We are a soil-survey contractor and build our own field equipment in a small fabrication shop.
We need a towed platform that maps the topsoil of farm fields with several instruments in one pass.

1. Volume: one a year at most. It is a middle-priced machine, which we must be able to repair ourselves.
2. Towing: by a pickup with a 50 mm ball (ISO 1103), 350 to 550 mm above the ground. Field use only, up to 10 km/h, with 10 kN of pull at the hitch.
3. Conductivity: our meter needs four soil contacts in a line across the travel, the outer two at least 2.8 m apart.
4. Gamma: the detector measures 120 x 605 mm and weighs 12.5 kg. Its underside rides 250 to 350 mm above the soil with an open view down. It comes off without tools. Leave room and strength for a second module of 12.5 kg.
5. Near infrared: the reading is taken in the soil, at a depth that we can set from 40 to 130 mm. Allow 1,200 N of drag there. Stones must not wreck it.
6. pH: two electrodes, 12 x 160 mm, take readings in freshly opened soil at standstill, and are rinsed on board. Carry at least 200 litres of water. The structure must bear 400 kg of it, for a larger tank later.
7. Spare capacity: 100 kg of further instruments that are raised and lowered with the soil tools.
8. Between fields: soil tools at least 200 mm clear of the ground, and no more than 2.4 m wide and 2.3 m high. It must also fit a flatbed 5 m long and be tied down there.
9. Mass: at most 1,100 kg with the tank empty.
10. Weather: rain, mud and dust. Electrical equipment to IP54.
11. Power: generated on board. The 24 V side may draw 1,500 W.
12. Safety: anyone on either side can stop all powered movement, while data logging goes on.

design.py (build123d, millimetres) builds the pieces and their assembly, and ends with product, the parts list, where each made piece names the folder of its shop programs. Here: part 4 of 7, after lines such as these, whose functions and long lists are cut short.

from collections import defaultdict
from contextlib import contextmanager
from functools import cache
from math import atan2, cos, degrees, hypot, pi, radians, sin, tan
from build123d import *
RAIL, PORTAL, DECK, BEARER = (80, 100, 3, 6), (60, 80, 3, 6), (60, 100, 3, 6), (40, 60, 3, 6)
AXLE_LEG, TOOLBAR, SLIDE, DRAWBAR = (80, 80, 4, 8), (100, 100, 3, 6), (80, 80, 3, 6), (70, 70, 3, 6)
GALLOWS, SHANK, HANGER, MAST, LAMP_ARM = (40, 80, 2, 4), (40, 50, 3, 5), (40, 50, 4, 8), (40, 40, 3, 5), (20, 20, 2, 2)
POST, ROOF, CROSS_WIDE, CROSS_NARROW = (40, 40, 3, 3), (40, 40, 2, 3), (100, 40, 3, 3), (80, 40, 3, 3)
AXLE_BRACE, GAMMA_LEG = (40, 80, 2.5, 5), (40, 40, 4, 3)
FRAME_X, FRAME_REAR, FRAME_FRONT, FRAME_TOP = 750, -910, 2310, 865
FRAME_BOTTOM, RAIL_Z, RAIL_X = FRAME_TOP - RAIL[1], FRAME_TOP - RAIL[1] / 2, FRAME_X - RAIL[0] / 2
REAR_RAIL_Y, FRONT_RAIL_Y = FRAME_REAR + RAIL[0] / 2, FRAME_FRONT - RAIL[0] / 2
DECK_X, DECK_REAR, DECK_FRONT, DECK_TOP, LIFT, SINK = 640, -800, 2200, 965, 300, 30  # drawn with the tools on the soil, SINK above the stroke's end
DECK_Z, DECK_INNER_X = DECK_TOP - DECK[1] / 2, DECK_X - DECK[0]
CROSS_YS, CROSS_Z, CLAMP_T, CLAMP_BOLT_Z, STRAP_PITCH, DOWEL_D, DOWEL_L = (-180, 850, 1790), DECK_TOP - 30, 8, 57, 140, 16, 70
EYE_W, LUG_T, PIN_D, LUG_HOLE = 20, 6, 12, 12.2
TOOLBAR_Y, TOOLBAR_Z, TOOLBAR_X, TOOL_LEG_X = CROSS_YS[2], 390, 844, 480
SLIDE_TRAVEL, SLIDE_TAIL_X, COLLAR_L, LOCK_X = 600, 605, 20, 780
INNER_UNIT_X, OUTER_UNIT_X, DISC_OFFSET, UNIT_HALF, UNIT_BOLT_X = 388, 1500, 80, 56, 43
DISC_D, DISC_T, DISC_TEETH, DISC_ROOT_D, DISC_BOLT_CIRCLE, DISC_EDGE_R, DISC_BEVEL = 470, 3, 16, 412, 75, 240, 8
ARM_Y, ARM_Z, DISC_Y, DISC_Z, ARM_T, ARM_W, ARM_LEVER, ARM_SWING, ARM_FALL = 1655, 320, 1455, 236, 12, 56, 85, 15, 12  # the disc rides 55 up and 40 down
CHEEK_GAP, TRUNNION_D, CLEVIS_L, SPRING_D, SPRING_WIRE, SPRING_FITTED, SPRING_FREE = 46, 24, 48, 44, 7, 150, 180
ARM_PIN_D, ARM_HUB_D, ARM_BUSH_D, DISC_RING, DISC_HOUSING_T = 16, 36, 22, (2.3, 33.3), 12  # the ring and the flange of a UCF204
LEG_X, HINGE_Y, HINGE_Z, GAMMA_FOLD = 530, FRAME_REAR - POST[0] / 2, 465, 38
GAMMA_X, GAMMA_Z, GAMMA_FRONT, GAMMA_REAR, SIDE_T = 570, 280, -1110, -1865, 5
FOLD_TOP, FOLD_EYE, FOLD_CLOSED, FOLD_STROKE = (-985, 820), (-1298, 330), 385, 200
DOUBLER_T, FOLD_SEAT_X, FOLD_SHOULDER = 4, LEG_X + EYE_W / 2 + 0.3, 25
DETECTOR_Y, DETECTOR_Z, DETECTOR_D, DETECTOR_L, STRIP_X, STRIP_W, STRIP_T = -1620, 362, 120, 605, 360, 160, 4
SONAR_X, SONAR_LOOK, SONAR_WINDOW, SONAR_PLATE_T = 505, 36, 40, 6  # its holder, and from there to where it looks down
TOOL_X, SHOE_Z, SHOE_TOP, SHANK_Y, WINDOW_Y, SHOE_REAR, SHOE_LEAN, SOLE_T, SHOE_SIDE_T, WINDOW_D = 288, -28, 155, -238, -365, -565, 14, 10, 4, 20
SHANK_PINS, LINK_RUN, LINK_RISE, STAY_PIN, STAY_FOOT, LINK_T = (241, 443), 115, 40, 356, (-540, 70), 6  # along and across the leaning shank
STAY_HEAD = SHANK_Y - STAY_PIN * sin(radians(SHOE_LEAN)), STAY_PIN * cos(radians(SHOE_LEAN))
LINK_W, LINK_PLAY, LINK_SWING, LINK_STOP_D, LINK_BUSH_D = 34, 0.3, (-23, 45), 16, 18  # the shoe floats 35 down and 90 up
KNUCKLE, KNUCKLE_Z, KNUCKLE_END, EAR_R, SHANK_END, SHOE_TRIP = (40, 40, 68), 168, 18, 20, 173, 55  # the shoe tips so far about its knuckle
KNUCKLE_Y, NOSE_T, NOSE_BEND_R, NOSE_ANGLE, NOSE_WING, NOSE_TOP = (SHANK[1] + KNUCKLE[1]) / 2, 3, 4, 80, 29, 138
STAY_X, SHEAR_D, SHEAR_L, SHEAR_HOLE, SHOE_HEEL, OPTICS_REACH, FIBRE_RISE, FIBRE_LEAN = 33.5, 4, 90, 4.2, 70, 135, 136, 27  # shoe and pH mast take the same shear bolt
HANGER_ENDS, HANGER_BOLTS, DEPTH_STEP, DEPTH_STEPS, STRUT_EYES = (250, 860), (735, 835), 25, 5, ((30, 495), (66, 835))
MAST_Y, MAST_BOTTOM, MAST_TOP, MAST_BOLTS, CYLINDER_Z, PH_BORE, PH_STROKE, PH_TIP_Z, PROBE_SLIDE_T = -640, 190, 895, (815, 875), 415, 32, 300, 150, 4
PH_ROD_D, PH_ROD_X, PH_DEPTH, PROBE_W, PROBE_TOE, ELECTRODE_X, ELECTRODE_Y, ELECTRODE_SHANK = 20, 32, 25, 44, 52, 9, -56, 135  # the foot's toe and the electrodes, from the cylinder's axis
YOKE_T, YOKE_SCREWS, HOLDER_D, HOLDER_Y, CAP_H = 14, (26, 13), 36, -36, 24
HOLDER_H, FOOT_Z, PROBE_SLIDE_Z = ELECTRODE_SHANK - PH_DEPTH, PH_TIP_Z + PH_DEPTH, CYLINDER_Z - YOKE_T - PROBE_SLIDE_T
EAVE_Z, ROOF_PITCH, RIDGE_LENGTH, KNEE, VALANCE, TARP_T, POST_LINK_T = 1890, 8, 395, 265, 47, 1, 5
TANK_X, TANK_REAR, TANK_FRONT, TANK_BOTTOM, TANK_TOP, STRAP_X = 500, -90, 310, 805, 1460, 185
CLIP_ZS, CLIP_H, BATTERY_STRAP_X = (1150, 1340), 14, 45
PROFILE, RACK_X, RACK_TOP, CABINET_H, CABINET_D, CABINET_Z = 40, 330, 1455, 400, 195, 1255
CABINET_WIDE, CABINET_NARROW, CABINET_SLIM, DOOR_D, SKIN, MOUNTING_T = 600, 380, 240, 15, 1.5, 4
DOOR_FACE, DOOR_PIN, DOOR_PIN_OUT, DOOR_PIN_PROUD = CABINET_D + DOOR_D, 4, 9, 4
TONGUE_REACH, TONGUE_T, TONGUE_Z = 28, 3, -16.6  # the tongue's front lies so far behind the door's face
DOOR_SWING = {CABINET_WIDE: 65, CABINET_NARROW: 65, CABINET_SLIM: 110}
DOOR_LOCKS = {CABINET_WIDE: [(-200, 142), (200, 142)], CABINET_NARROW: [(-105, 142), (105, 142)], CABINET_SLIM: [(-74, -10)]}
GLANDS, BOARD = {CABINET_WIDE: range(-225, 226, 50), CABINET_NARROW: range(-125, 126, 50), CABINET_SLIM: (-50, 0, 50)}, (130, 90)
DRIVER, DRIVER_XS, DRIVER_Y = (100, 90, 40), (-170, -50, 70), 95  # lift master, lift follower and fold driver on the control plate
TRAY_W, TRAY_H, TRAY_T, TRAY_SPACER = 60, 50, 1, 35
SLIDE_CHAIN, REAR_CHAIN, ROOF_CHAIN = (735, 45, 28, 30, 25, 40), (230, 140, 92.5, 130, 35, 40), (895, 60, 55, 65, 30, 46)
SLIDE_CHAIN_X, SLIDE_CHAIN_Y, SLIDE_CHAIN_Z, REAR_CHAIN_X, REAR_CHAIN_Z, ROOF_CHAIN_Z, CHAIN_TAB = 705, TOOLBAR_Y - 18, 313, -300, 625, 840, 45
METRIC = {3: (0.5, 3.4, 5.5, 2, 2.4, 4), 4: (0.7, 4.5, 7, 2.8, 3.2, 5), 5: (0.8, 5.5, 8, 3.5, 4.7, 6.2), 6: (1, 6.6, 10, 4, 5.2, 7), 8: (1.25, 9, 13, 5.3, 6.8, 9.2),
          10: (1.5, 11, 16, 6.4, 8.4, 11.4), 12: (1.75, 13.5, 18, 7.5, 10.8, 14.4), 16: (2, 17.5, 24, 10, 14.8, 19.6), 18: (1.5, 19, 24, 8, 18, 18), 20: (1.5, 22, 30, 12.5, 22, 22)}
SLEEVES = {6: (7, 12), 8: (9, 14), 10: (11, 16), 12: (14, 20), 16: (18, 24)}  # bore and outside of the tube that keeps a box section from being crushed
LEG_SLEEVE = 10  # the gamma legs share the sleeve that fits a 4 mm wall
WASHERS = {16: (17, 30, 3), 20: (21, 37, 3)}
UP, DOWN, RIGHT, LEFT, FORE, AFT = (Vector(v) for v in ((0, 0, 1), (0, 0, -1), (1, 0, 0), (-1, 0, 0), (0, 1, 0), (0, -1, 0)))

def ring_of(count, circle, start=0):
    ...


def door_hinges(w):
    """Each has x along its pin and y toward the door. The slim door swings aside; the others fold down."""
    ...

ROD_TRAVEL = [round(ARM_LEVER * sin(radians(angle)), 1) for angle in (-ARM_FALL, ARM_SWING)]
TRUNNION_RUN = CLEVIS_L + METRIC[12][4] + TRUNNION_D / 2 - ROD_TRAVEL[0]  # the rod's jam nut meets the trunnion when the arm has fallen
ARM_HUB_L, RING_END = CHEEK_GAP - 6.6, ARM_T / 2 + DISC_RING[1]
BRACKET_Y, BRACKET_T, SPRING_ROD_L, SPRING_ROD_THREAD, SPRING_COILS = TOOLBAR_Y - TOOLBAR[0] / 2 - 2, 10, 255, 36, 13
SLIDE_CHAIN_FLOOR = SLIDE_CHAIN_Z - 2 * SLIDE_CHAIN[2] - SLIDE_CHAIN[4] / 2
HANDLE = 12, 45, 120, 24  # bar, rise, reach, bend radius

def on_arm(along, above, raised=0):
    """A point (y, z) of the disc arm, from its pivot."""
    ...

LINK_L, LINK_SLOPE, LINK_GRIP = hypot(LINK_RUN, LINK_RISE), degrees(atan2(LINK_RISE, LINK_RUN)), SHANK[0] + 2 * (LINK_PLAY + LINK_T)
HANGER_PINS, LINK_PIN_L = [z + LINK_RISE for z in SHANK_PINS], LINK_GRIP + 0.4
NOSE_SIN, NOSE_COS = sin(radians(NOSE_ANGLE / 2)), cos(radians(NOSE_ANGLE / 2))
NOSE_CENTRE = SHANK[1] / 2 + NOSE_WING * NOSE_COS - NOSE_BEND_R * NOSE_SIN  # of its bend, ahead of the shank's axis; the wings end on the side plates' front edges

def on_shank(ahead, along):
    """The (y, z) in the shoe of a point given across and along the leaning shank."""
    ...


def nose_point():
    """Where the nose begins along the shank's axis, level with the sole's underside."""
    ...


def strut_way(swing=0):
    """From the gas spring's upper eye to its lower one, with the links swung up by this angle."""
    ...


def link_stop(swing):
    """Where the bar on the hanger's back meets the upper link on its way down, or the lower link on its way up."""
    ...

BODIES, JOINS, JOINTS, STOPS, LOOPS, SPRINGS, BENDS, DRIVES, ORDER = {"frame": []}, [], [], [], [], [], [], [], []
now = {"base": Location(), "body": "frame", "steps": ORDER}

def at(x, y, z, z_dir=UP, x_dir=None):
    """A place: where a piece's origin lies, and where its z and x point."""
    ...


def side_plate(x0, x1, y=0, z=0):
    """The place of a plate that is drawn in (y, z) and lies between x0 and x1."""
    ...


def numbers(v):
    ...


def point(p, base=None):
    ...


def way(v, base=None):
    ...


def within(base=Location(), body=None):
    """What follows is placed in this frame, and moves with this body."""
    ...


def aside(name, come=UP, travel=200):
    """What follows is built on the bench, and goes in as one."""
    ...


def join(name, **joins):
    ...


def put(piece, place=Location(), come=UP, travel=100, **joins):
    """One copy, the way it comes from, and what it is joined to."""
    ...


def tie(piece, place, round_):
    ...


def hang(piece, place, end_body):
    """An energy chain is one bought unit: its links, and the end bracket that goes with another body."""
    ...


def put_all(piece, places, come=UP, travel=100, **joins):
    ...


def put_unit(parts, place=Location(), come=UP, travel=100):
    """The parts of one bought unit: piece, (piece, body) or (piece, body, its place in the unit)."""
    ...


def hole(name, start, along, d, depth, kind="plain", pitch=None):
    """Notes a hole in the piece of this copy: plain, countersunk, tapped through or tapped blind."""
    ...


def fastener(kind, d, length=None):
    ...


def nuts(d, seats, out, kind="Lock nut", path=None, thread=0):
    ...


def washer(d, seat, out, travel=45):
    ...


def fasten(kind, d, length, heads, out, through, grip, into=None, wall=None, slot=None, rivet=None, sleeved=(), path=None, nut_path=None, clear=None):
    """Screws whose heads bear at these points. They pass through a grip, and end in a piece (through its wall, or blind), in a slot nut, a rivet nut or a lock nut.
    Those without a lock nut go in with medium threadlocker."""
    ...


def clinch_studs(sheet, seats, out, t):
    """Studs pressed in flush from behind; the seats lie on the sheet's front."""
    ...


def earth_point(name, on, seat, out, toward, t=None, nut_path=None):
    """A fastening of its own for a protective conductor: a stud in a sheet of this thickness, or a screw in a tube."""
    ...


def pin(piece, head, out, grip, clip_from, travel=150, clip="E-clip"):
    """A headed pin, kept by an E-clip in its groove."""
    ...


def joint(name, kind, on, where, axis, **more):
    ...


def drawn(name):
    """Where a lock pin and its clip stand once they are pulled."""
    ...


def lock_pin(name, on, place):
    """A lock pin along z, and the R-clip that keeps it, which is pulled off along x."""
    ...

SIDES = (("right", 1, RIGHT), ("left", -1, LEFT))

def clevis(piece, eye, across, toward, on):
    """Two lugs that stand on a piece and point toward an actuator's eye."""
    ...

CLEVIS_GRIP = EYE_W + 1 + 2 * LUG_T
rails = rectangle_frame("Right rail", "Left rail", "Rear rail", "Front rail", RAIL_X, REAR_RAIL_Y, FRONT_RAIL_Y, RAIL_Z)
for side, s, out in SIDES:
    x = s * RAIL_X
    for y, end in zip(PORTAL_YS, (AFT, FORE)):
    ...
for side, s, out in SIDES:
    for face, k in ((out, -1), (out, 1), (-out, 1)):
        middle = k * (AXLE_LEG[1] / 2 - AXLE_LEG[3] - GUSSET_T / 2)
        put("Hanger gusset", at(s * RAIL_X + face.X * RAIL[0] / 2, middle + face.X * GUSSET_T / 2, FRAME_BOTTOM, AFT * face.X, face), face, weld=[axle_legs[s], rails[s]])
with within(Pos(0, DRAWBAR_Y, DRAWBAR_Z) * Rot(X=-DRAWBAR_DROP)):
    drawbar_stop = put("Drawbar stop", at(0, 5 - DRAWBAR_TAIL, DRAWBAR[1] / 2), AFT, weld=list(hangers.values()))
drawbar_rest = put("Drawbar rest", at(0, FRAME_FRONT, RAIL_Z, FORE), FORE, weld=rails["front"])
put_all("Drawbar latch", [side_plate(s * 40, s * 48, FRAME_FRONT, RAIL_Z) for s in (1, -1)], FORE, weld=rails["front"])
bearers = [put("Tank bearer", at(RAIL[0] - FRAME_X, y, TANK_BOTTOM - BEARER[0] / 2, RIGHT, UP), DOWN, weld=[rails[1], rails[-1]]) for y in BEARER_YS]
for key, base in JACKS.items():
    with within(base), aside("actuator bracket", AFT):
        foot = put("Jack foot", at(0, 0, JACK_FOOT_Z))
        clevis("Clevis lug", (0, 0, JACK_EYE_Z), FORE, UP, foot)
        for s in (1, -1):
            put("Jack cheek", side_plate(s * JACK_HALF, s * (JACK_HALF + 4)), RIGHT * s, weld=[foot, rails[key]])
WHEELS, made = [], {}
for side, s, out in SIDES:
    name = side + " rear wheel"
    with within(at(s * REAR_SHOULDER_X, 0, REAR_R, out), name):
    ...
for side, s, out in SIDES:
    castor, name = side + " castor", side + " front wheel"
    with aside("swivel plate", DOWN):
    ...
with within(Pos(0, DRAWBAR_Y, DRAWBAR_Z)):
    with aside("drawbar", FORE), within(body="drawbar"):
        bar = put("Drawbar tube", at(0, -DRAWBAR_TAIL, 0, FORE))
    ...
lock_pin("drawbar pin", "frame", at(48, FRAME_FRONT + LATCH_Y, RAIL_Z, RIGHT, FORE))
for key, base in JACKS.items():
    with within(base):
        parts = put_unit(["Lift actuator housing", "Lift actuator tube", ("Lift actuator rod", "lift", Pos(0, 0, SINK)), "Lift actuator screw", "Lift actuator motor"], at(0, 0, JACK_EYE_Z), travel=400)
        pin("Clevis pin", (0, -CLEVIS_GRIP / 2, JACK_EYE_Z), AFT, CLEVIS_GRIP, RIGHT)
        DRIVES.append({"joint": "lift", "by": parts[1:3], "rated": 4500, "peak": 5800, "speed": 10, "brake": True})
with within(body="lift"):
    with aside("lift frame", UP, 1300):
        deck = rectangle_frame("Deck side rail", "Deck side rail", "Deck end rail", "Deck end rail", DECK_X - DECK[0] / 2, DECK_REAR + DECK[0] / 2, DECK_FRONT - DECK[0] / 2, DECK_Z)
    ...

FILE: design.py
# Toolbar: its legs clamp under the front cross tube
with within(body="lift"):
    leg_top, SLIDE_STOP_X = CROSS_Z - DECK[0] / 2, SLIDE_TAIL_X + COLLAR_L + 4
    with aside("toolbar", DOWN, 700):
        toolbar, leg_plates = put("Toolbar", at(-TOOLBAR_X, TOOLBAR_Y, TOOLBAR_Z, RIGHT, UP)), {}
        tab_x, chain_lugs = SLIDE_CHAIN_X + SLIDE_CHAIN[1] + CHAIN_TAB / 2, {}
        for side, s, out in SIDES:
            chain_lugs[s] = put("Slide chain lug", at(s * tab_x, SLIDE_CHAIN_Y, SLIDE_CHAIN_FLOOR - 4), DOWN, weld=toolbar)
            leg = put("Toolbar leg", at(s * TOOL_LEG_X, TOOLBAR_Y, TOOLBAR_Z + TOOLBAR[1] / 2), weld=toolbar)
            leg_plates[s] = put("Leg plate", at(s * TOOL_LEG_X, TOOLBAR_Y, leg_top - CLAMP_T), weld=leg)
            put("Weld nut", at(s * SLIDE_STOP_X, TOOLBAR_Y, TOOLBAR_Z + TOOLBAR[1] / 2), weld=toolbar)
    for s, leg_plate in leg_plates.items():
        clamp = put("Leg clamp", at(s * TOOL_LEG_X, TOOLBAR_Y, DECK_TOP))
        fasten("Bolt", 8, 80, [(s * TOOL_LEG_X + x, TOOLBAR_Y + y, DECK_TOP + CLAMP_T) for x in (-40, 40) for y in (-61, 61)], UP, clamp, CLAMP_T + DECK[0], leg_plate, CLAMP_T)

DISCS, CONTACTS, END_PADS = [], {}, {}


def sleeved_plate(name, seats, out):
    """Steel sleeves for the M10 screws through 12 mm of plastic, which their flanges only keep in place."""
    for seat in seats:
        hole(name, Vector(seat) + out * 12, -out, SLEEVES[10][1] + 0.5, 12)
    put_all("Flanged sleeve", [at(*seat, out) for seat in seats], out, 45)


def disc_unit(name, s, x, carrier, outer):
    """A coulter bracket with its sprung arm, bearings and disc, built on the bench and clamped on the bar."""
    out, half, rod_z = RIGHT * s, CHEEK_GAP / 2, ARM_LEVER
    arm_body, trunnion_body, rod_body, disc_body = (f"{name} {part}" for part in ("arm", "trunnion", "spring rod", "disc"))
    with within(Pos(s * x, 0, 0), carrier):
        insulator, pad_t = ("Thick insulator", 12) if outer else ("Thin insulator", 2)
        END_PADS[name] = put(insulator, at(0, BRACKET_Y, TOOLBAR_Z, FORE), AFT)
        with aside("disc unit", AFT, 150):
            bracket = put("Coulter plate", at(0, BRACKET_Y - BRACKET_T, TOOLBAR_Z, FORE))
            if outer:
                handle = put("Slide handle", at(0, BRACKET_Y - BRACKET_T / 2, TOOLBAR_Z + 73), weld=bracket)
            with within(Pos(0, ARM_Y, ARM_Z)):
                cheeks = [put("Coulter cheek", side_plate(k * half, k * (half + 6)), AFT, weld=bracket) for k in (1, -1)]
                stop = put("Arm stop", at(-half - 4, *on_arm(75, ARM_W / 2 + 6, ARM_SWING), RIGHT), LEFT, weld=cheeks)
                with aside("arm", DOWN), within(body=arm_body):
                    arm = put("Disc arm", side_plate(-ARM_T / 2, ARM_T / 2))
                    hub = put("Arm hub", at(0, 0, 0, RIGHT), RIGHT, weld=arm)
                    for k in (1, -1):
                        put("Arm bush", at(k * ARM_HUB_L / 2, 0, 0, RIGHT * k), RIGHT * k, press=hub)
                pin("Arm pin", out * (half + 6), out, CHEEK_GAP + 12, DOWN, clip="Large E-clip")
                trunnion_at = Vector(0, -TRUNNION_RUN, rod_z)
                with within(body=rod_body):
                    fork = put("Rod clevis", at(0, 0, rod_z, AFT), AFT, 150)
                    hole(fork, (0, -CLEVIS_L, rod_z), FORE, 12, CLEVIS_L - 24, "tapped")
                    pin("Rod pin", out * 12 + UP * rod_z, out, 24, UP)
                    jam_nut = put(fastener("Nut", 12), at(0, -CLEVIS_L, rod_z, AFT), AFT)
                with within(body=trunnion_body):
                    trunnion = put("Trunnion", at(*trunnion_at, RIGHT, FORE), out)
                with within(body=rod_body):
                    put("Spring rod", at(0, -26, rod_z, AFT), AFT, 280)
                seat_y = -TRUNNION_RUN - TRUNNION_D / 2
                with within(body=trunnion_body):
                    put("Spring seat", at(0, seat_y, rod_z, AFT), AFT, 200)
                    spring = put("Coulter spring", at(0, seat_y - 4, rod_z, AFT), AFT, 200)
                with within(body=rod_body):
                    put("Spring seat", at(0, seat_y - 8 - SPRING_FITTED, rod_z, FORE), AFT)
                    nuts(12, [(0, seat_y - 8 - SPRING_FITTED, rod_z)], AFT)
                SPRINGS.append({"copy": spring, "from": [trunnion_body, numbers(point((0, seat_y - 4, rod_z)))], "to": [rod_body, numbers(point((0, seat_y - 4 - SPRING_FITTED, rod_z)))]})
                joint(arm_body, "hinge", carrier, (0, 0, 0), LEFT, range=[-ARM_FALL, ARM_SWING], holds_by="load")  # the soil carries the disc
                joint(trunnion_body, "hinge", carrier, trunnion_at, LEFT)
                joint(rod_body, "slide", trunnion_body, trunnion_at, FORE, range=ROD_TRAVEL)
                LOOPS.append({"between": [rod_body, arm_body], "at": numbers(point((0, 0, rod_z))), "axis": [1, 0, 0]})
                STOPS.extend([{"joint": arm_body, "at": -ARM_FALL, "between": [jam_nut, trunnion]}, {"joint": arm_body, "at": ARM_SWING, "between": [arm, stop]}])
            with within(at(0, DISC_Y, DISC_Z, out, Vector(0, *on_arm(1, 0))), arm_body):
                face, square = ARM_T / 2 + DISC_HOUSING_T, [(a, b) for a in (-32, 32) for b in (-32, 32)]
                outer_housing, _ = put_unit(["Disc bearing housing", ("Disc bearing ring", disc_body)], at(0, 0, ARM_T / 2))
                with within(body=disc_body):
                    put("Ring spacer", come=DOWN)
                inner_housing, _ = put_unit(["Disc bearing housing", ("Disc bearing ring", disc_body)], at(0, 0, -ARM_T / 2, DOWN), DOWN)
                put_all(fastener("Bolt", 10, 75), [at(a, b, face) for a, b in square], UP, 70)
                for a, b in square:
                    for part in (outer_housing, arm, inner_housing):
                        hole(part, (a, b, face), DOWN, METRIC[10][1], 2 * face)
                with within(body=disc_body):
                    with aside("disc shaft"):
                        shaft, top, circle = put("Disc shaft"), DISC_OFFSET + DISC_T / 2, ring_of(4, DISC_BOLT_CIRCLE)
                        flange_ = put("Disc flange", at(0, 0, top - DISC_T - 8), weld=shaft)
                        disc = put("Electrode disc", at(0, 0, top, DOWN))
                        sleeved_plate(put("Disc hub plate", at(0, 0, top)), [(a, b, top) for a, b in circle], UP)
                        fasten("Button screw", 10, 40, [(a, b, top + 14) for a, b in circle], UP, [disc, flange_], 22 + DISC_T)
                    washer(16, (0, 0, -RING_END), DOWN)
                    nuts(16, [(0, 0, -RING_END - WASHERS[16][2])], DOWN)
                cup = put("Contact cup", at(0, 0, -face, DOWN), DOWN)
                sleeved_plate(cup, [(a, b, -face) for a, b in square], DOWN)
                nuts(10, [(a, b, -face - 14) for a, b in square], DOWN)
                hole(cup, (0, 0, -85), UP, 8, 16, "tapped")
                put("Contact plunger", at(0, 0, -85, DOWN), DOWN, 30)
                joint(disc_body, "hinge", arm_body, (0, 0, 0), UP)
                DISCS.append(disc)
                CONTACTS[name] = point((0, 0, -101))
            if outer:
                put("Handle grip", at(0, BRACKET_Y - BRACKET_T / 2 - HANDLE[2], TOOLBAR_Z + 73 + HANDLE[1], AFT), AFT, press=handle)
        front = 2 * TOOLBAR_Y - BRACKET_Y
        pad = put(insulator, at(0, front - pad_t, TOOLBAR_Z, FORE), UP, 120)
        clamp = put("Coulter clamp", at(0, front, TOOLBAR_Z, FORE), UP, 180)
        fasten("Bolt", 10, 140, [(a * UNIT_BOLT_X, front + 8, TOOLBAR_Z + b) for a in (-1, 1) for b in (-57, 57)], FORE, [clamp, pad, END_PADS[name], bracket], front + 8 - BRACKET_Y + BRACKET_T)


# Slides and the four disc units
for side, s, out in SIDES:
    name, lock = side + " slide", side + " lock pin"
    with within(Pos(0, TOOLBAR_Y, TOOLBAR_Z), name):
        with aside("slide", out, 270):
            slide = put("Slide tube", at(s * SLIDE_TAIL_X, 0, 0, out, UP))
            tail = put("Tail collar", at(s * SLIDE_TAIL_X, 0, 0, out, UP), -out)
            for k in (FORE, AFT):
                fasten("Countersunk screw", 6, 20, [out * (SLIDE_TAIL_X + COLLAR_L / 2) + k * 46.7], k, tail, 6.7, rivet=slide)
        with within(body="lift"):
            mouth = out * (TOOLBAR_X - COLLAR_L / 2)
            with aside("collar", out, 800):
                liner = put("Mouth collar", at(s * (TOOLBAR_X - COLLAR_L), 0, 0, out, UP))
                for k in (FORE, AFT):
                    hole(liner, mouth + k * 46.8, -k, 6, 6.3)
                    put("Brass insert", at(*(mouth + k * 46.8), k), k, 10, press=liner)
            for k in (FORE, AFT):
                hole(toolbar, mouth + k * 50, -k, METRIC[5][1], TOOLBAR[2] + 0.01)
                put(fastener("Button screw", 5, 8), at(*(mouth + k * 50), k), k, 15)
            hole(toolbar, (s * SLIDE_STOP_X, 0, 50), DOWN, METRIC[8][1], TOOLBAR[2] + 0.01)
            put("Wide washer", at(s * SLIDE_STOP_X, 0, 56.5), UP, 45)
            stop_screw = put(fastener("Button screw", 8, 16), at(s * SLIDE_STOP_X, 0, 58.5), UP, 25)
        lock_pin(lock, "lift", at(s * LOCK_X, -TOOLBAR[0] / 2, 0, AFT, UP))
        joint(name, "slide", "lift", (s * TOOLBAR_X, 0, 0), -out, range=[0, SLIDE_TRAVEL], after=drawn(lock))
    disc_unit(side + " inner", s, INNER_UNIT_X, "lift", False)
    disc_unit(side + " outer", s, OUTER_UNIT_X, name, True)
    STOPS += [{"joint": name, "at": 0, "between": [tail, stop_screw]}, {"joint": name, "at": SLIDE_TRAVEL, "between": [END_PADS[side + " outer"], toolbar]}]
    with within(body=name):
        (chain, bracket), tab_z = hang("Slide chain", at(s * SLIDE_CHAIN_X, SLIDE_CHAIN_Y, SLIDE_CHAIN_Z, out, AFT * s), "lift"), SLIDE_CHAIN_Z + 9.5
        fasten("Button screw", 6, 40, [(s * OUTER_UNIT_X + x, SLIDE_CHAIN_Y, tab_z) for x in (-13, 13)], DOWN, chain, TOOLBAR_Z - SLIDE[1] / 2 - tab_z, rivet=slide)
    with within(body="lift"):
        fasten("Button screw", 5, 16, [(s * tab_x, SLIDE_CHAIN_Y + y, SLIDE_CHAIN_FLOOR - 4) for y in (-9, 9)], DOWN, [chain_lugs[s], bracket], 7)


def link_between(piece, a, b, x0, x1, come):
    """A flat link from one (y, z) to another."""
    return put(piece, at(min(x0, x1), *a, RIGHT, Vector(0, b[0] - a[0], b[1] - a[1]).normalized()), come)


def link_bushes(tube_, y, heights):
    for z in heights:
        hole(tube_, (SHANK[0] / 2, y, z), LEFT, LINK_BUSH_D, SHANK[0])
    put_all("Link bush", [at(0, y, z, RIGHT) for z in heights], RIGHT, 50, press=tube_)


# Optical shoe with its shank, on a sprung parallelogram under the lift frame
with within(Pos(TOOL_X, 0, -SHOE_Z), "shoe"):
    half, floor, leaning = SHANK[0] / 2, SHOE_Z + SOLE_T, Pos(0, SHANK_Y) * Rot(X=SHOE_LEAN)
    with aside("shoe", Vector(0, sin(radians(SHOE_LEAN)), -cos(radians(SHOE_LEAN))), 350):
        face = half + SHOE_SIDE_T
        with within(leaning):
            shank = put("Shoe shank", at(0, 0, SHANK_END))
            knuckle = put("Shoe knuckle", at(0, KNUCKLE_Y, KNUCKLE_Z), FORE, weld=shank)
            put("Shank lug", side_plate(-6, 6, *STRUT_EYES[0]), FORE, weld=shank)
            spacers = [put("Stay spacer", side_plate(s * half, s * STAY_X, 0, STAY_PIN), out, weld=shank) for side, s, out in SIDES]
            link_bushes(shank, 0, SHANK_PINS)
        with aside("shoe body", DOWN, 120):
            with within(leaning):
                nose = put("Shoe nose", at(0, NOSE_CENTRE, nose_point(), Vector(NOSE_COS, -NOSE_SIN), UP) * Pos(0, 0, -NOSE_BEND_R - NOSE_T))
            sides = [put("Shoe side", side_plate(s * half, s * face), out, weld=nose) for side, s, out in SIDES]
            put("Crush sleeve 20x67", at(-STAY_X, *STAY_FOOT, RIGHT), RIGHT, 80, weld=sides)
            with aside("optical block", DOWN, 130), within(Pos(0, WINDOW_Y, floor)):
                optics, slant = put("Optical block"), Vector(0, -1, 1).normalized()
                hole(optics, slant * (85 / 2 ** 0.5), -slant, 12, 16, "tapped")
                hole(optics, (0, 0, 70), DOWN, 8, 13, "tapped")
                put("Halogen lamp", at(*(slant * (85 / 2 ** 0.5)), slant), slant, 40)
                put("Fibre collimator", at(0, 0, 70), UP, 40)
            relief = put("Fibre clamp", at(0, WINDOW_Y - 11.5, floor + FIBRE_RISE), UP)
            fasten("Button screw", 8, 60, [(face, WINDOW_Y + y, floor + z) for y, z in ((120, 45), (70, 33), (-40, 14))], RIGHT, [*sides, optics], 2 * face)
            fasten("Button screw", 8, 60, [(face, WINDOW_Y + 12, floor + FIBRE_RISE)], RIGHT, [*sides, relief], 2 * face)
            with aside("sole", DOWN, 100), within(Pos(0, WINDOW_Y, SHOE_Z)):
                sole = put("Shoe sole")
                put("Sapphire window", travel=20, glue=sole)
            fasten("Countersunk screw", 6, 20, [(x, WINDOW_Y + y, SHOE_Z) for x in (-11, 11) for y in (110, -56)], DOWN, sole, SOLE_T, optics)
        fasten("Bolt", 10, 75, [(face, *on_shank(KNUCKLE_Y, KNUCKLE_Z))], RIGHT, [*sides, knuckle], 2 * face, clear=10.2)  # its nut is only snug
        stays = [link_between("Shoe stay", STAY_HEAD, STAY_FOOT, s * STAY_X, s * (STAY_X + LINK_T), out) for side, s, out in SIDES]
        fasten("Bolt", 12, 100, [(STAY_X + LINK_T, *STAY_FOOT)], RIGHT, stays, 2 * (STAY_X + LINK_T))  # tight: the stays tip with the shoe
        fasten("Shear bolt", SHEAR_D, SHEAR_L, [(STAY_X + LINK_T, *STAY_HEAD)], RIGHT, [*stays, *spacers, shank], 2 * (STAY_X + LINK_T), clear=SHEAR_HOLE)
        with within(leaning, "lift"):
            with aside("shoe hanger", FORE, 100):
                hanger = put("Shoe hanger", at(0, LINK_RUN, HANGER_ENDS[0]))
                put("Hanger lug", side_plate(-6, 6, *STRUT_EYES[1]), AFT, weld=hanger)
                bars = put_all("Link stop", [at(0, *link_stop(swing), RIGHT) for swing in LINK_SWING], AFT, weld=hanger)
                link_bushes(hanger, LINK_RUN, HANGER_PINS)
            links = {}
            for name, low, high in zip(("shoe float", "shoe upper link"), SHANK_PINS, HANGER_PINS):
                with within(body=name):
                    links[name] = [link_between("Shoe link", (0, low), (LINK_RUN, high), s * (half + LINK_PLAY), s * LINK_GRIP / 2, out) for side, s, out in SIDES]
                    for y, z in ((0, low), (LINK_RUN, high)):
                        link_pin, pin_end = put("Link pin", at(LINK_GRIP / 2, y, z, RIGHT), RIGHT, 70), Vector(LINK_GRIP / 2 - LINK_PIN_L, y, z)
                        put("Wide washer", at(*pin_end, LEFT), LEFT, 20)
                        fasten("Button screw", 8, 16, [pin_end + LEFT * 2], LEFT, [], 2, link_pin)
            lean = strut_way().normalized()
            with within(body="shoe strut"):
                put_unit(["Gas spring tube", ("Gas spring rod", "shoe strut rod", Pos(0, 0, strut_way().length) * Rot(X=180))], at(0, *STRUT_EYES[1], lean), AFT, 60)
            for name, eye in zip(("shoe strut rod", "shoe strut"), STRUT_EYES):
                with within(body=name):
                    pin("Rod pin", (12, *eye), RIGHT, 24, AFT, 40)
            joint("shoe float", "hinge", "lift", (0, LINK_RUN, HANGER_PINS[0]), LEFT, range=list(LINK_SWING), holds_by="load")  # the soil carries the shoe
            joint("shoe", "hinge", "shoe float", (0, 0, SHANK_PINS[0]), LEFT)
            joint("shoe upper link", "hinge", "lift", (0, LINK_RUN, HANGER_PINS[1]), LEFT)
            joint("shoe strut", "hinge", "lift", (0, *STRUT_EYES[1]), LEFT)
            joint("shoe strut rod", "slide", "shoe strut", (0, *STRUT_EYES[1]), -lean, range=[round(strut_way().length - strut_way(swing).length, 1) for swing in LINK_SWING])
            LOOPS += [{"between": [name, "shoe"], "at": numbers(point((0, *eye))), "axis": [1, 0, 0]} for name, eye in (("shoe upper link", (0, SHANK_PINS[1])), ("shoe strut rod", STRUT_EYES[0]))]
            STOPS += [{"joint": "shoe float", "at": swing, "between": [links[name][0], bar]} for swing, name, bar in zip(LINK_SWING, ("shoe upper link", "shoe float"), bars)]
    with within(leaning, "lift"):
        fasten("Bolt", 10, 75, [(-26, LINK_RUN, z) for z in HANGER_BOLTS], LEFT, [*shoe_cheeks, hanger], 52, sleeved=[(hanger, HANGER, -1)])

# pH unit behind the shoe
CYLINDER_Y = MAST_Y - MAST[1] / 2 - 22
with within(Pos(TOOL_X, MAST_Y, 0), "lift"):
    with aside("probe mast", DOWN, 120):
        mast = put("Probe mast", at(0, 0, MAST_BOTTOM))
        nozzle_plate = put("Nozzle plate", at(0, 0, MAST_BOTTOM - 6), DOWN, weld=mast)
    fasten("Bolt", 8, 70, [(26, 0, MAST_BOLTS[1])], RIGHT, [*mast_cheeks, mast], 52, sleeved=[(mast, MAST, 1)])  # its nut is only snug
    fasten("Shear bolt", SHEAR_D, SHEAR_L, [(26, 0, MAST_BOLTS[0])], RIGHT, [*mast_cheeks, mast], 52, clear=SHEAR_HOLE)
with within(Pos(TOOL_X, CYLINDER_Y, 0), "lift"):
    with aside("pH unit", AFT, 60):
        cylinder, yoke = put_unit(["Probe cylinder", ("Probe yoke", "pH plunge")], at(0, 0, CYLINDER_Z))
        with within(body="pH plunge"):
            with aside("probe slide", DOWN, 60):
                carriage = put("Probe slide", at(0, 0, PROBE_SLIDE_Z))
                put("Probe rib", side_plate(-PROBE_SLIDE_T / 2, PROBE_SLIDE_T / 2, 0, FOOT_Z), FORE, weld=carriage)
            fasten("Button screw", 6, 16, [(i * YOKE_SCREWS[0], j * YOKE_SCREWS[1], PROBE_SLIDE_Z) for i in (-1, 1) for j in (-1, 1)], DOWN, carriage, PROBE_SLIDE_T, yoke, YOKE_T)
            holder, top = put("Probe holder", at(0, HOLDER_Y, FOOT_Z), AFT), FOOT_Z + HOLDER_H
            fasten("Cap screw", 4, 16, [(x, HOLDER_Y + PROBE_SLIDE_T, z) for x in (-17.5, 17.5) for z in (FOOT_Z + 25, top - 12)], FORE, carriage, PROBE_SLIDE_T, holder)
            ELECTRODES = put_all("Antimony electrode", [at(x, ELECTRODE_Y, PH_TIP_Z) for x in (-ELECTRODE_X, ELECTRODE_X)], UP, 150)
            for x in (-ELECTRODE_X, ELECTRODE_X):
                for z in (top - 10, top - 32):
                    hole(holder, (x, HOLDER_Y - HOLDER_D, z), FORE, 5, 12, "tapped")
                    put(fastener("Button screw", 5, 12), at(x, ELECTRODE_Y - 18, z, AFT), AFT, 20)
            cap = put("Probe cap", at(0, HOLDER_Y, top), UP, 40)
            fasten("Cap screw", 4, 40, [(x, HOLDER_Y - 30, top + CAP_H) for x in (-17, 17)], UP, cap, CAP_H, holder)
    fasten("Button screw", 8, 50, [(0, 22 + MAST[1], CYLINDER_Z + z) for z in (6, PH_STROKE + 68)], FORE, mast, MAST[1], cylinder, 13, sleeved=[(mast, MAST, 1)], path=[FORE * 55, LEFT * 120])
    for side, s, out in SIDES:
        hole(nozzle_plate, (s * 68, ELECTRODE_Y, MAST_BOTTOM), DOWN, METRIC[12][1], 6)
        put("Rinse nozzle", at(s * 68, ELECTRODE_Y, MAST_BOTTOM, UP, -out), UP, 90)
        nuts(12, [(s * 68, ELECTRODE_Y, MAST_BOTTOM - 6)], DOWN, "Nut", [DOWN * 75])
    joint("pH plunge", "slide", "lift", (0, 0, CYLINDER_Z), DOWN, range=[0, PH_STROKE])  # the foot ends the plunge after 175 at the shoe's top setting, and after 296 at its lowest
    DRIVES.append({"joint": "pH plunge", "by": [cylinder, yoke], "rated": 415, "peak": 480, "speed": 100})  # pull and push at 6 bar: 2.1 MPa on the two electrodes

# Gamma frame: two legs on the rear rail, the folding frame, and an actuator on each side
leg_bottom, straps = HINGE_Z + 30, {}
for side, s, out in SIDES:
    with within(Pos(s * LEG_X, HINGE_Y, 0)):
        with aside("gamma leg", AFT):
            leg = put("Gamma leg", at(0, 0, leg_bottom))
            clevis("Gamma lug", (0, FOLD_TOP[0] - HINGE_Y, FOLD_TOP[1]), RIGHT, AFT, leg)
            leaves = [put(piece, side_plate(k * a, k * b, 0, HINGE_Z), RIGHT * k) for piece, a, b in (("Hinge shim", 20, 20.5), ("Hinge strap", 20.5, 25.5)) for k in (1, -1)]
            fasten("Bolt", 8, 70, [(s * 25.5, 0, HINGE_Z + z) for z in (48, 80)], out, [*leaves, leg], 51, sleeved=[(leg, GAMMA_LEG, s, LEG_SLEEVE)])
        fasten("Bolt", 8, 130, [(0, -GAMMA_LEG[1] / 2, z) for z in (FOLD_TOP[1] - 38, FOLD_TOP[1] + 30)], AFT, [leg, rails["rear"]], GAMMA_LEG[1] + RAIL[0], sleeved=[(leg, GAMMA_LEG, -1, LEG_SLEEVE), (rails["rear"], RAIL, -1)])
with within(body="gamma fold"):
    beam_z, beam_top, rear_y = GAMMA_Z + 20, GAMMA_Z + 40, GAMMA_REAR + CROSS_NARROW[0] / 2
    with aside("gamma frame", AFT):
        front_beam = put("Gamma front beam", at(-GAMMA_X, GAMMA_FRONT - CROSS_WIDE[0] / 2, beam_z, RIGHT))
        rear_beam, gamma_sides = put("Gamma rear beam", at(-GAMMA_X, rear_y, beam_z, RIGHT)), {}
        for side, s, out in SIDES:
            gamma_sides[s] = put("Gamma side", side_plate(s * GAMMA_X, s * (GAMMA_X + SIDE_T)), out, weld=[front_beam, rear_beam])
            foot = put("Gamma foot", at(s * LEG_X, HINGE_Y, beam_z, AFT, DOWN), FORE, weld=front_beam)
            upright = put("Gamma upright", at(s * LEG_X, HINGE_Y, beam_z, UP, AFT), weld=foot)
            web = put("Gamma web", at(s * GAMMA_X, GAMMA_FRONT - SIDE_T * (s > 0), beam_top, FORE * s, -out), weld=[front_beam, gamma_sides[s]])
            put("Gamma gusset", side_plate(s * (LEG_X + 8), s * (LEG_X + 8 + SIDE_T), GAMMA_FRONT, beam_top), weld=[foot, upright, web])
            made[s] = upright
        for side, s, out in SIDES:
            put("Hinge bush", at(s * LEG_X, HINGE_Y, HINGE_Z, out), out, press=made[s])
            doublers = [put("Gamma doubler", side_plate(s * x, s * (x + DOUBLER_T), *FOLD_EYE), out * k) for x, k in ((GAMMA_X - DOUBLER_T, -1), (GAMMA_X + SIDE_T, 1))]
            face = s * (GAMMA_X + SIDE_T + DOUBLER_T)
            fasten("Bolt", 8, 25, [(face, FOLD_EYE[0] + y, FOLD_EYE[1] + z) for y, z in ((-90, -11), (-35, -28), (35, -20))], out, [*doublers, gamma_sides[s]], SIDE_T + 2 * DOUBLER_T)
            stud = put("Fold stud", at(s * (GAMMA_X - DOUBLER_T), *FOLD_EYE, out), -out, 40)
            hole(stud, (s * FOLD_SEAT_X, *FOLD_EYE), out, 10, 17.5, "blind")
            nuts(12, [(face, *FOLD_EYE)], out)
            strip = put("Detector strip", at(s * STRIP_X, 0, GAMMA_Z - STRIP_T), DOWN)
            for beam, section, y in ((front_beam, CROSS_WIDE, GAMMA_FRONT - CROSS_WIDE[0] / 2), (rear_beam, CROSS_NARROW, rear_y)):
                fasten("Button screw", 8, 60, [(s * STRIP_X + x, y, GAMMA_Z - STRIP_T) for x in (-50, 50)], DOWN, [strip, beam], 40 + STRIP_T, sleeved=[(beam, section, -1)])
            made[side] = strip
            sonar_plate = put("Sonar plate", at(s * SONAR_X, rear_y, beam_top, UP, out))
            fasten("Button screw", 5, 16, [(s * (SONAR_X + 50), rear_y + y, beam_top + SONAR_PLATE_T) for y in (-30, 30)], UP, sonar_plate, SONAR_PLATE_T, rivet=rear_beam)
            with aside("sonar"):
                holder = put("Sonar holder", at(s * SONAR_X, rear_y, beam_top + 45, out, FORE * s))
                put("Ultrasonic sensor", at(s * SONAR_X, rear_y, beam_top + 45, out, FORE * s), out)
                fasten("Button screw", 5, 16, [(s * (SONAR_X + 7.5), rear_y, beam_top + 75.95)], UP, [], 2.95, holder, 14)
            fasten("Button screw", 8, 60, [(s * (SONAR_X + 7.5), rear_y + y, GAMMA_Z) for y in (-22, 22)], DOWN, [rear_beam, sonar_plate], 40 + SONAR_PLATE_T, holder, sleeved=[(rear_beam, CROSS_NARROW, 1)])
            for x in (300, 420):
                latch = put("Draw latch", at(s * (x - 30), GAMMA_REAR, beam_z, AFT), AFT)
                fasten("Button screw", 5, 12, [(s * (x - 30), GAMMA_REAR - 2, beam_z - 7)], AFT, latch, 2, rivet=rear_beam)
        catch = put("Gamma catch", at(0, GAMMA_FRONT - 32, beam_top, UP, FORE))
        fasten("Button screw", 5, 16, [(x, GAMMA_FRONT - 32, beam_top + 3) for x in (-9, 9)], UP, catch, 3, rivet=front_beam)
    with within(body="frame"):
        for side, s, out in SIDES:
            pin("Hinge pin", (s * (LEG_X + 25.5), HINGE_Y, HINGE_Z), out, POST[0] + 11, DOWN)
    joint("gamma fold", "hinge", "frame", (LEG_X, HINGE_Y, HINGE_Z), LEFT, range=[0, GAMMA_FOLD])
    ends = [Pos(0, 0, k * DETECTOR_L / 2) * Rot(Y=90 - 90 * k) for k in (1, -1)]
    seats = {s: [(s * (DETECTOR_L / 2 + 5), DETECTOR_Y + y, GAMMA_Z) for y in (-86, 86)] for s in (1, -1)}
    for side, s, out in SIDES:  # the nuts of these screws locate the detector's feet, and the toggle clamps hold them down
        fasten("Button screw", 5, 12, [Vector(seat) + DOWN * STRIP_T for seat in seats[s]], DOWN, made[side], STRIP_T)
    detector = put_unit(["Detector tube", "Detector crystal", *[("Detector " + part, "gamma fold", end) for part in ("foot", "end ring", "end cap") for end in ends]], at(0, DETECTOR_Y, DETECTOR_Z, RIGHT, FORE))
    for (side, s, out), foot in zip(SIDES, detector[2:4]):
        x = s * (DETECTOR_L / 2 + 60)
        toggle, _ = put_unit(["Toggle clamp", "Toggle handle"], at(x, DETECTOR_Y, GAMMA_Z, UP, out))
        fasten("Button screw", 5, 16, [(x + s * 4, DETECTOR_Y + y, GAMMA_Z + 3) for y in (-17, 17)], UP, [toggle, made[side]], 3 + STRIP_T)
        for seat in seats[s]:
            hole(foot, seat, UP, 9.5, 4)
    detector_plug = put("Detector plug", at(-STRIP_X + 30, -1400, GAMMA_Z))
    fasten("Button screw", 5, 16, [(-STRIP_X + 30, -1400 + y, GAMMA_Z + 3) for y in (-25, 25)], UP, [detector_plug, made["left"]], 3 + STRIP_T)

fold_way = Vector(0, FOLD_EYE[0] - FOLD_TOP[0], FOLD_EYE[1] - FOLD_TOP[1])
folded = Vector(0, FOLD_EYE[0] - HINGE_Y, FOLD_EYE[1] - HINGE_Z).rotate(Axis.X, -GAMMA_FOLD) + Vector(0, HINGE_Y - FOLD_TOP[0], HINGE_Z - FOLD_TOP[1])
FOLD_TRAVEL = round(fold_way.length - folded.length, 1)
for side, s, out in SIDES:
    case, ram = side + " fold actuator", side + " fold rod"
    with within(body=case):
        lean = fold_way.normalized()
        parts = put_unit(["Fold actuator housing", "Fold actuator tube", ("Fold actuator rod", ram, Pos(0, 0, fold_way.length - FOLD_CLOSED)), "Fold actuator screw", "Fold actuator motor"],
                         at(s * LEG_X, *FOLD_TOP, lean, LEFT), [AFT * 80, UP * 300])
    pin("Clevis pin", (s * (LEG_X + CLEVIS_GRIP / 2), *FOLD_TOP), out, CLEVIS_GRIP, UP)
    with within(body="gamma fold"):
        put("Fold spacer", at(s * (LEG_X - EYE_W / 2 - 0.2), *FOLD_EYE, -out), -out, 30)
        put("Fold pin", at(s * FOLD_SEAT_X, *FOLD_EYE, -out), -out, 60)
    joint(case, "hinge", "frame", (s * LEG_X, *FOLD_TOP), LEFT)
    joint(ram, "slide", case, (s * LEG_X, *FOLD_TOP), -lean, range=[0, FOLD_TRAVEL])
    LOOPS.append({"between": [ram, "gamma fold"], "at": [s * LEG_X, *FOLD_EYE], "axis": [1, 0, 0]})
    DRIVES.append({"joint": ram, "by": parts[1:3], "rated": 2500, "peak": 3200, "speed": 13, "brake": True})


def fit_on(parts, place, on, t, ears, studs=False, come=60, nut_path=None):
    """A unit with two ears on a sheet: on clinch studs, or screwed through it."""
    with within(place):
        heads = [(x, y, 3) for x, y in ears]
        if studs:
            clinch_studs(on, [(x, y, 0) for x, y in ears], UP, t)
        unit = put_unit(parts, travel=come)[0]
        if studs:
            for head in heads:
                hole(unit, head, DOWN, METRIC[5][1], 3)
            nuts(5, heads, UP)
        else:
            fasten("Button screw", 5, 12 if t < 2 else 16, heads, UP, [unit, on], 3 + t, nut_path=nut_path)


def washed_into_slot(seats, sheet, profile):
    """Screws on wide washers hold a 3 mm sheet down on a profile."""
    put_all("Wide washer", [at(*seat) for seat in seats], UP, 20)
    fasten("Button screw", 8, 16, [Vector(seat) + UP * 2 for seat in seats], UP, sheet, 5, slot=profile)


def butt(profile, bar, head, out):
    """An M8 screw through one profile into the tapped core of the next."""
    fasten("Button screw", 8, 60, [head], out, profile, PROFILE, bar, 24)


# Tank, pump, air system and battery on the fixed frame
TANK_Y, PUMP_AT = (TANK_REAR + TANK_FRONT) / 2, Vector(310, 190, TANK_TOP)
with within(Pos(0, TANK_FRONT - 20, TANK_BOTTOM - 262)):
    with aside("air system", FORE):
        air_plate = put("Air plate")
        compressor = put("Compressor", at(-75, 140, 3))
        fasten("Bolt", 6, 16, [(-75 + x, 140 + y, 0) for x in (-42, 42) for y in (-78, 78)], DOWN, air_plate, 3, compressor)
        accumulator = put("Air accumulator", at(72, 170, 3))
        fasten("Button screw", 8, 16, [(72, 170, 0)], DOWN, air_plate, 3, accumulator)
    fasten("Bolt", 8, 80, [(x, 3, 242) for x in (-125, 0, 125)], FORE, [air_plate, bearers[1]], 3 + BEARER[1], sleeved=[(bearers[1], BEARER, -1)])
tank, _ = put_unit(["Water tank", ("Tank cap", "frame", Pos(-310, 0, TANK_TOP - TANK_BOTTOM + 10))], at(0, TANK_Y, TANK_BOTTOM), travel=500)
join(tank, rests=bearers)
for x in (-STRAP_X, STRAP_X):
    tie("Tank strap", Pos(x, 0, 0), tank)
for x, z in [*[(x, CLIP_ZS[0]) for x in (-440, -75, 72, 440)], (120, CLIP_ZS[1])]:
    clip = put("Cable clip", at(x, TANK_FRONT, z, FORE), FORE, 30)
    fasten("Button screw", 5, 12, [(x - 17, TANK_FRONT + 3, z)], FORE, clip, 3, tank)
pump, pump_head = put_unit(["Pump motor", "Pump head"], Pos(PUMP_AT))
fasten("Cap screw", 4, 40, [PUMP_AT + Vector(75, y, 68 + z) for y, z in ring_of(4, 76, 45)], RIGHT, pump_head, 30, pump)
fasten("Button screw", 5, 12, [PUMP_AT + Vector(x, y, 5) for x in (-58, 28) for y in (-54, 54)], UP, pump, 5, tank)
BATTERY_AT = Vector(-250, 2005, FRAME_BOTTOM)
with aside("battery", DOWN, 350):
    battery_tray = put("Battery tray", at(BATTERY_AT.X, 2095, FRAME_BOTTOM - 3))
    battery = put("Battery box", Pos(BATTERY_AT), rests=battery_tray)
    tie("Battery cross strap", Pos(BATTERY_AT + FORE * 20), battery)
    tie("Battery end strap", Pos(BATTERY_AT + RIGHT * BATTERY_STRAP_X), battery)
fasten("Bolt", 8, 130, [(BATTERY_AT.X + x, FRONT_RAIL_Y, FRAME_TOP) for x in (-65, 65)], UP, [rails["front"], battery_tray], RAIL[1] + 3, sleeved=[(rails["front"], RAIL, 1)])

CABINETS, BOXES = {}, {}
DOOR_TERMINAL_Y, PADS = -105, {"on-off": ("Green button", "Red button"), "up-down": ("Green button", "Green button")}
BOARD_HOLES = [(x, -y) for x in (5, BOARD[0] - 5) for y in (5, BOARD[1] - 5)] + [(64.5, -71.5)]


def cabinet(name, box, w, place, lid, mounting=None, devices=(), buttons=(), fan=0):
    """A cabinet with its mounting plate and devices; returns the box, the plate, and a call that puts its door on."""
    with within(place):
        CABINETS[name] = now["base"]
        with aside("cabinet", [UP * 20, FORE * 450]):
            body, back = put(box), None
            BOXES[name] = body, w
            if fan:
                cooler = put("Cabinet fan", at(fan * w / 2, 85, CABINET_D / 2, RIGHT * fan, DOWN * fan), RIGHT * fan)
                fasten("Button screw", 5, 12, [(fan * (w / 2 + 3), 85 + y, CABINET_D / 2) for y in (-98, 98)], RIGHT * fan, [cooler, body], 4.2, nut_path=[LEFT * fan * 45, AFT * 40])
                hole(body, (fan * w / 2, 85, CABINET_D / 2), LEFT * fan, 110, 2)
                outlet = Vector(-fan * 80, -CABINET_H / 2, 135)
                fit_on(["Outlet filter"], at(*outlet, AFT, UP), body, 1.2, [(0, -53), (0, 53)], nut_path=[DOWN * 70, RIGHT * 120])
                hole(body, outlet, FORE, 60, 1.3)
            if name == "mains":
                earth_point("box", body, (w / 2 - 1.2, -110, 150), LEFT, FORE, 1.2, [LEFT * 60, UP * 120])
            if mounting:
                with aside("mounting plate", UP, 230):
                    back = put(mounting, at(0, 0, SKIN))
                    for piece, x, y, h in devices:
                        if piece == "Output board":
                            with within(Pos(x, y, SKIN + MOUNTING_T)):
                                put_all("Board spacer", [at(a, b, -MOUNTING_T) for a, b in BOARD_HOLES], DOWN, 20, press=back)
                                board = put(piece, at(0, 0, 10))
                                for a, b in BOARD_HOLES:
                                    hole(back, (a, b, 0), DOWN, 4.2, MOUNTING_T)
                                    hole(board, (a, b, 11.6), DOWN, 3.2, 1.6)
                                put_all(fastener("Cap screw", 3, 6), [at(a, b, 11.6) for a, b in BOARD_HOLES], UP, 15)
                        else:
                            fit_on([piece], at(x, y, SKIN + MOUNTING_T), back, MOUNTING_T, [(0, -h / 2 - 8), (0, h / 2 + 8)], studs=True)
                    if name == "mains":
                        earth_point("plate", back, (-115, -110, SKIN + MOUNTING_T), UP, FORE, MOUNTING_T)
            if name == "computer":
                put("Isolator knob", at(-w / 2, 140, 110, LEFT), LEFT, 60)
                hole(body, (-w / 2, 140, 110), RIGHT, 22.4, 2)
                put("Button nut", at(1.2 - w / 2, 140, 110, RIGHT), RIGHT, 80)

    def close(**after):
        hinges, leaf, inside, slim = door_hinges(w), name + " door", DOOR_FACE - SKIN, w == CABINET_SLIM
        with within(place, leaf):
            with aside("door", [way(AFT * 7, hinges[0]), UP * 60]):
                front = put(lid)
                if name == "mains":
                    earth_point("door", front, (-140, -135, inside), DOWN, FORE, SKIN)
                if slim:
                    grip = put("Door handle", at(0, -135, DOOR_FACE))
                    fasten("Button screw", 5, 12, [(x, -135, inside) for x in (-68, 68)], DOWN, front, SKIN, grip)
                for kind, x, y in buttons:
                    parts = ["Double button", *[(pad, leaf, Pos(0, dy, 0)) for pad, dy in zip(PADS[kind], (14, -14))]] if kind in PADS else [kind]
                    put_unit(parts, at(x, y, DOOR_FACE), UP, 60)
                if buttons:
                    fit_on(["Door terminal"], at(0, DOOR_TERMINAL_Y, inside, DOWN), front, SKIN, [(0, -20), (0, 20)], studs=True)
                locks = {f"{leaf} lock {k + 1}": Pos(x, y, DOOR_FACE) * Rot(Z=90 * slim) for k, (x, y) in enumerate(DOOR_LOCKS[w])}
                units = {lock: put_unit(["Door lock", ("Lock wing" if slim else "Lock insert", lock)], seat, UP, 40) for lock, seat in locks.items()}
                seats = [*[button[1:] for button in buttons], *DOOR_LOCKS[w]]
                for x, y in seats:
                    hole(front, (x, y, DOOR_FACE), DOWN, 22.4, SKIN)
                put_all("Button nut", [at(x, y, inside, DOWN) for x, y in seats], DOWN, 60)
                for lock, seat in locks.items():
                    with within(seat, lock):
                        put("Lock tongue", at(0, 0, TONGUE_Z - TONGUE_T), DOWN, 20)
                        fasten("Button screw", 5, 12, [(0, 0, TONGUE_Z - TONGUE_T)], DOWN, [], 0.5, units[lock][1])
                        joint(lock, "hinge", leaf, (0, 0, 0), UP, holds_by=units[lock])
            for hinge in hinges:
                with within(hinge, "lift"):
                    put("Door pin", at(0, 0, 0, RIGHT), RIGHT, 30, press=body)
            with within(hinges[0]):
                joint(leaf, "hinge", "lift", (0, 0, 0), RIGHT, range=[0, DOOR_SWING[w]], holds_by="hand", after=dict.fromkeys(locks, 90) | after)
            STOPS.append({"joint": leaf, "at": DOOR_SWING[w], "between": [front, body]})
    return body, back, close


BUTTON_XS, BUTTON_YS, LAMPS = (-180, -130, -80, -16, 19, 67, 102, 152, 187), (132, 58, -18), ("Green lamp", "Pilot lamp", "White lamp", "White lamp", "White lamp", "Pilot lamp", "Red lamp")
CONTROL_BUTTONS = [*[(lamp, 45 * (k - 3), BUTTON_YS[0]) for k, lamp in enumerate(LAMPS)], *[("up-down", x, y) for x in (-250, 250) for y in BUTTON_YS],
                   ("Red lamp", BUTTON_XS[0], BUTTON_YS[1]), *[("on-off", x, BUTTON_YS[1]) for x in BUTTON_XS[1:]], *[("on-off", x, BUTTON_YS[2]) for x in BUTTON_XS]]
MAINS_BUTTONS = [("White lamp", -73, 65), ("White lamp", -28, 65), ("on-off", 17, 65), ("on-off", 57, 65), ("Panel meter", 116, 65), ("Main switch", -73, -10), ("Main switch", -28, -10), ("Blue button", 17, -10)]
CONTROL_DEVICES = [("Motor driver", x, DRIVER_Y, DRIVER[1]) for x in DRIVER_XS] + [("Safety relay", 190, 95, 90), ("Drive contactor", 185, -75, 90), ("Relay terminal", 105, -110, 50), ("Fuse block", 25, -70, 70), ("Output board", -170, -30, 0)]
RACK_YS, RAIL_ZS = (CROSS_YS[1], CROSS_YS[2] - 20), (CABINET_Z - 150, CABINET_Z + 150)
WIDE_Y, NARROW_Y, MODULE_Y, OPTICS_X, TALL_X, CASE_Y = 1110, 1605, -410, 308, -185, 1235
TRAY_Z, TRAY_X = DECK_TOP + TRAY_SPACER, DECK_X - TRAY_W / 2


def tray(piece, place, length, rail, fittings, inset=170, spacer="Tray spacer", high=TRAY_SPACER):
    """A cable tray on two spacers, with fittings on its outer wall, which lies toward -y."""
    with within(place):
        feet = [(k * (length / 2 - inset), 0) for k in (-1, 1)]
        spacers = put_all(spacer, [at(x, y, -high) for x, y in feet])
        with aside("tray", [UP * 80, AFT * 20, UP * 500] if "side" in piece else UP, 80):
            channel = put(piece)
            for parts, x in fittings:
                fit_on(parts, at(x, -TRAY_W / 2, TRAY_H / 2, AFT), channel, TRAY_T, [(-44, 0), (44, 0)])
        fasten("Button screw", 6, {20: 40, 35: 50}[high], [(x, y, TRAY_T) for x, y in feet], UP, [channel, *spacers], high + TRAY_T, rivet=rail)


# Cable tray and energy chain on the rear rail
STOP_YS, FRAME_TRAY_X, FRAME_TRAY_Z, half = (-254, 1700), -130, FRAME_TOP + 20, (DECK_FRONT - DECK_REAR) / 2
tray("Frame tray", at(FRAME_TRAY_X, REAR_RAIL_Y, FRAME_TRAY_Z), 1100, rails["rear"], [(["Junction box"], -310), (["Camera"], 330), (["Junction box"], 450)], 170, "Low tray spacer", 20)
rear_chain, bracket = hang("Rear chain", at(REAR_CHAIN_X, FRAME_REAR - REAR_CHAIN[4] / 2, REAR_CHAIN_Z), "lift")
fasten("Button screw", 6, 50, [(REAR_CHAIN_X + x, FRAME_REAR - REAR_CHAIN[4], REAR_CHAIN_Z + REAR_CHAIN[0] - 22) for x in (-45, 45)], AFT, rear_chain, REAR_CHAIN[4], rivet=rails["rear"])
with within(body="lift"):
    fasten("Button screw", 6, 16, [rear_tab + Vector(x, 3, CHAIN_TAB / 2) for x in (-45, 45)], FORE, [bracket, rear_lug], 7, path=[FORE * 21, UP * 40, FORE * 120], nut_path=[AFT * 15, LEFT * 220])

with within(body="lift"):
    # The front rack, with the spectrometer's case between four cabinets
    with aside("rack", UP, 300):
        rack = {}
        for side, s, out in SIDES:
            for z in RAIL_ZS:
                rack[s, z] = put("Rack rail", at(s * RACK_X, RACK_YS[0] + PROFILE / 2, z, FORE), out)
        bars = [put("Rack bar", at(-PROFILE / 2 - RACK_X, CASE_Y + y, RAIL_ZS[0] - PROFILE, RIGHT), DOWN) for y in (-160, 160)]
        for side, s, out in SIDES:
            for bar, y in zip(bars, (-160, 160)):
                fasten("Button screw", 8, 50, [(s * RACK_X, CASE_Y + y, RAIL_ZS[0] - 1.5 * PROFILE)], DOWN, bar, PROFILE, slot=rack[s, RAIL_ZS[0]])
            for y, end in zip(RACK_YS, (AFT, FORE)):
                rack[s, y] = put("Rack upright", at(s * RACK_X, y, DECK_TOP), end)
                for z in RAIL_ZS:
                    butt(rack[s, y], rack[s, z], (s * RACK_X, y + end.Y * PROFILE / 2, z), end)
        case = put("Spectrometer case", at(0, CASE_Y, RAIL_ZS[0] - PROFILE / 2), travel=450)
        for bar, y in zip(bars, (-160, 160)):
            fasten("Button screw", 8, 60, [(x, CASE_Y + y, RAIL_ZS[0] - 1.5 * PROFILE) for x in (-140, 140)], DOWN, bar, PROFILE, case)
    for side, s, out in SIDES:
        for y, tube_, section in zip(RACK_YS, cross[1:], (BEARER, DECK)):
            fasten("Bolt", 8, 80, [(s * RACK_X, y, DECK_TOP - 60)], DOWN, tube_, 60, rack[s, y], 24, sleeved=[(tube_, section, 1)], path=[DOWN * 85, AFT * 200])
    for name, s, y, box, w, lid, mounting, devices, buttons, fan in (
            ("control", -1, WIDE_Y, "Wide cabinet", CABINET_WIDE, "Control door", "Control plate", CONTROL_DEVICES, CONTROL_BUTTONS, 0),
            ("mains", -1, NARROW_Y, "Mains cabinet", CABINET_NARROW, "Mains door", "Mains plate", [("Power supply", 65, 20, 125), ("Mains protection", -75, 20, 90)], MAINS_BUTTONS, -1),
            ("computer", 1, WIDE_Y, "Computer cabinet", CABINET_WIDE, "Wide door", "Computer plate", [("Computer", -110, 20, 160), ("Conductivity meter", 140, -20, 120), ("Terminal rail", 110, 112, 60)], (), 0),
            ("signal", 1, NARROW_Y, "Narrow cabinet", CABINET_NARROW, "Narrow door", "Signal plate", [("Serial splitter", 0, 20, 90)], (), 1)):
        body, back, close = cabinet(name, box, w, at(s * (RACK_X + PROFILE / 2), y, CABINET_Z, RIGHT * s, FORE * s), lid, mounting, devices, buttons, fan)
        for z in RAIL_ZS:
            fasten("Button screw", 8, 16, [(s * (RACK_X + PROFILE / 2 + SKIN + MOUNTING_T), y + k * (w / 2 - 85), z) for k in (-1, 1)], RIGHT * s, [back, body], SKIN + MOUNTING_T, slot=rack[s, z])
        close(**{"lift": LIFT - SINK} if name == "computer" else {})  # that door clears the generator once the frame is raised

    # The rear rack: module plate, optics cabinet and slim cabinet
    with aside("rear rack", UP, 300):
        base_rail, uprights = put("Module base", at(-400, MODULE_Y, DECK_TOP + PROFILE / 2, RIGHT)), {}
        for x, piece in ((TALL_X, "Tall module upright"), (OPTICS_X - 140, "Module upright"), (OPTICS_X + 140, "Module upright")):
            uprights[x] = put(piece, at(x, MODULE_Y, DECK_TOP + PROFILE))
            butt(base_rail, uprights[x], (x, MODULE_Y, DECK_TOP), DOWN)
        plate_y = MODULE_Y + PROFILE / 2
        module_plate = put("Module plate", at(TALL_X + 212, plate_y + 4, 1290, AFT), FORE)
        for x in (TALL_X, OPTICS_X - 140):
            fasten("Button screw", 8, 16, [(x, plate_y + 4, z) for z in (1060, 1340)], FORE, module_plate, 4, slot=uprights[x])
        fit_on(["Probe box"], at(-15, plate_y + 4, 1200, FORE, LEFT), module_plate, 4, [(0, -128), (0, 128)])
        fit_on(["Valve block"], at(8, plate_y + 4, 1470, FORE, LEFT), module_plate, 4, [(0, -53), (0, 53)])
        slim_x = TALL_X - PROFILE / 2 - CABINET_SLIM / 2
        body, _, close = cabinet("slim", "Slim cabinet", CABINET_SLIM, at(slim_x, MODULE_Y + CABINET_D - 30, 1350, AFT), "Slim door")
        fasten("Button screw", 8, 60, [(TALL_X + PROFILE / 2, MODULE_Y, z) for z in (1230, 1470)], RIGHT, [uprights[TALL_X], body], PROFILE + 1.2, nut_path=[LEFT * 80])
        fit_on(["Terminal rail"], CABINETS["slim"] * Pos(0, 0, SKIN), body, SKIN, [(0, -38), (0, 38)], come=220)
        close()
        body, back, close = cabinet("optics", "Optics cabinet", CABINET_NARROW, at(OPTICS_X, MODULE_Y - PROFILE / 2, CABINET_Z + 10, AFT), "Narrow door", "Optics plate", [("Lamp supply", 0, 20, 110)], fan=1)
        for x in (OPTICS_X - 140, OPTICS_X + 140):
            fasten("Button screw", 8, 16, [(x, MODULE_Y - PROFILE / 2 - SKIN - MOUNTING_T, z + 10) for z in RAIL_ZS], AFT, [back, body], SKIN + MOUNTING_T, slot=uprights[x])
        close()
    for x, carrier in long_tubes.items():
        fasten("Bolt", 8, 70, [(x, MODULE_Y, DECK_TOP - 60)], DOWN, carrier, 60, slot=base_rail, sleeved=[(carrier, BEARER, 1)], path=[DOWN * 75, LEFT * 120])
    earth_point("lift frame", cross[2], (-170, CROSS_YS[2], DECK_TOP), UP, AFT)

    # Cable trays round the deck, with stop buttons, junction boxes and cameras
    for side, s, out in SIDES:
        for piece, y, stop_y in (("Rear side tray", DECK_REAR + half / 2, STOP_YS[0]), ("Front side tray", DECK_FRONT - half / 2, STOP_YS[1])):
            tray(piece, at(s * TRAY_X, y, TRAY_Z, UP, FORE * s), half, deck[s], [(["Stop box", "Stop button"], s * (stop_y - y))])
    tray("End tray", at(0, DECK_REAR + TRAY_W / 2, TRAY_Z), 2 * DECK_INNER_X, deck["rear"], [(["Camera"], -200), (["Junction box"], -320), (["Junction box"], 40), (["Junction box"], 160)], 110)
    tray("Front end tray", at(0, DECK_FRONT - TRAY_W / 2, TRAY_Z, UP, LEFT), 2 * DECK_INNER_X, deck["front"], [(["Camera"], -200)], 110)

# Roof
post_x, roof_z, posts = FRAME_X - POST[0] / 2, EAVE_Z - POST[0] / 2, {}
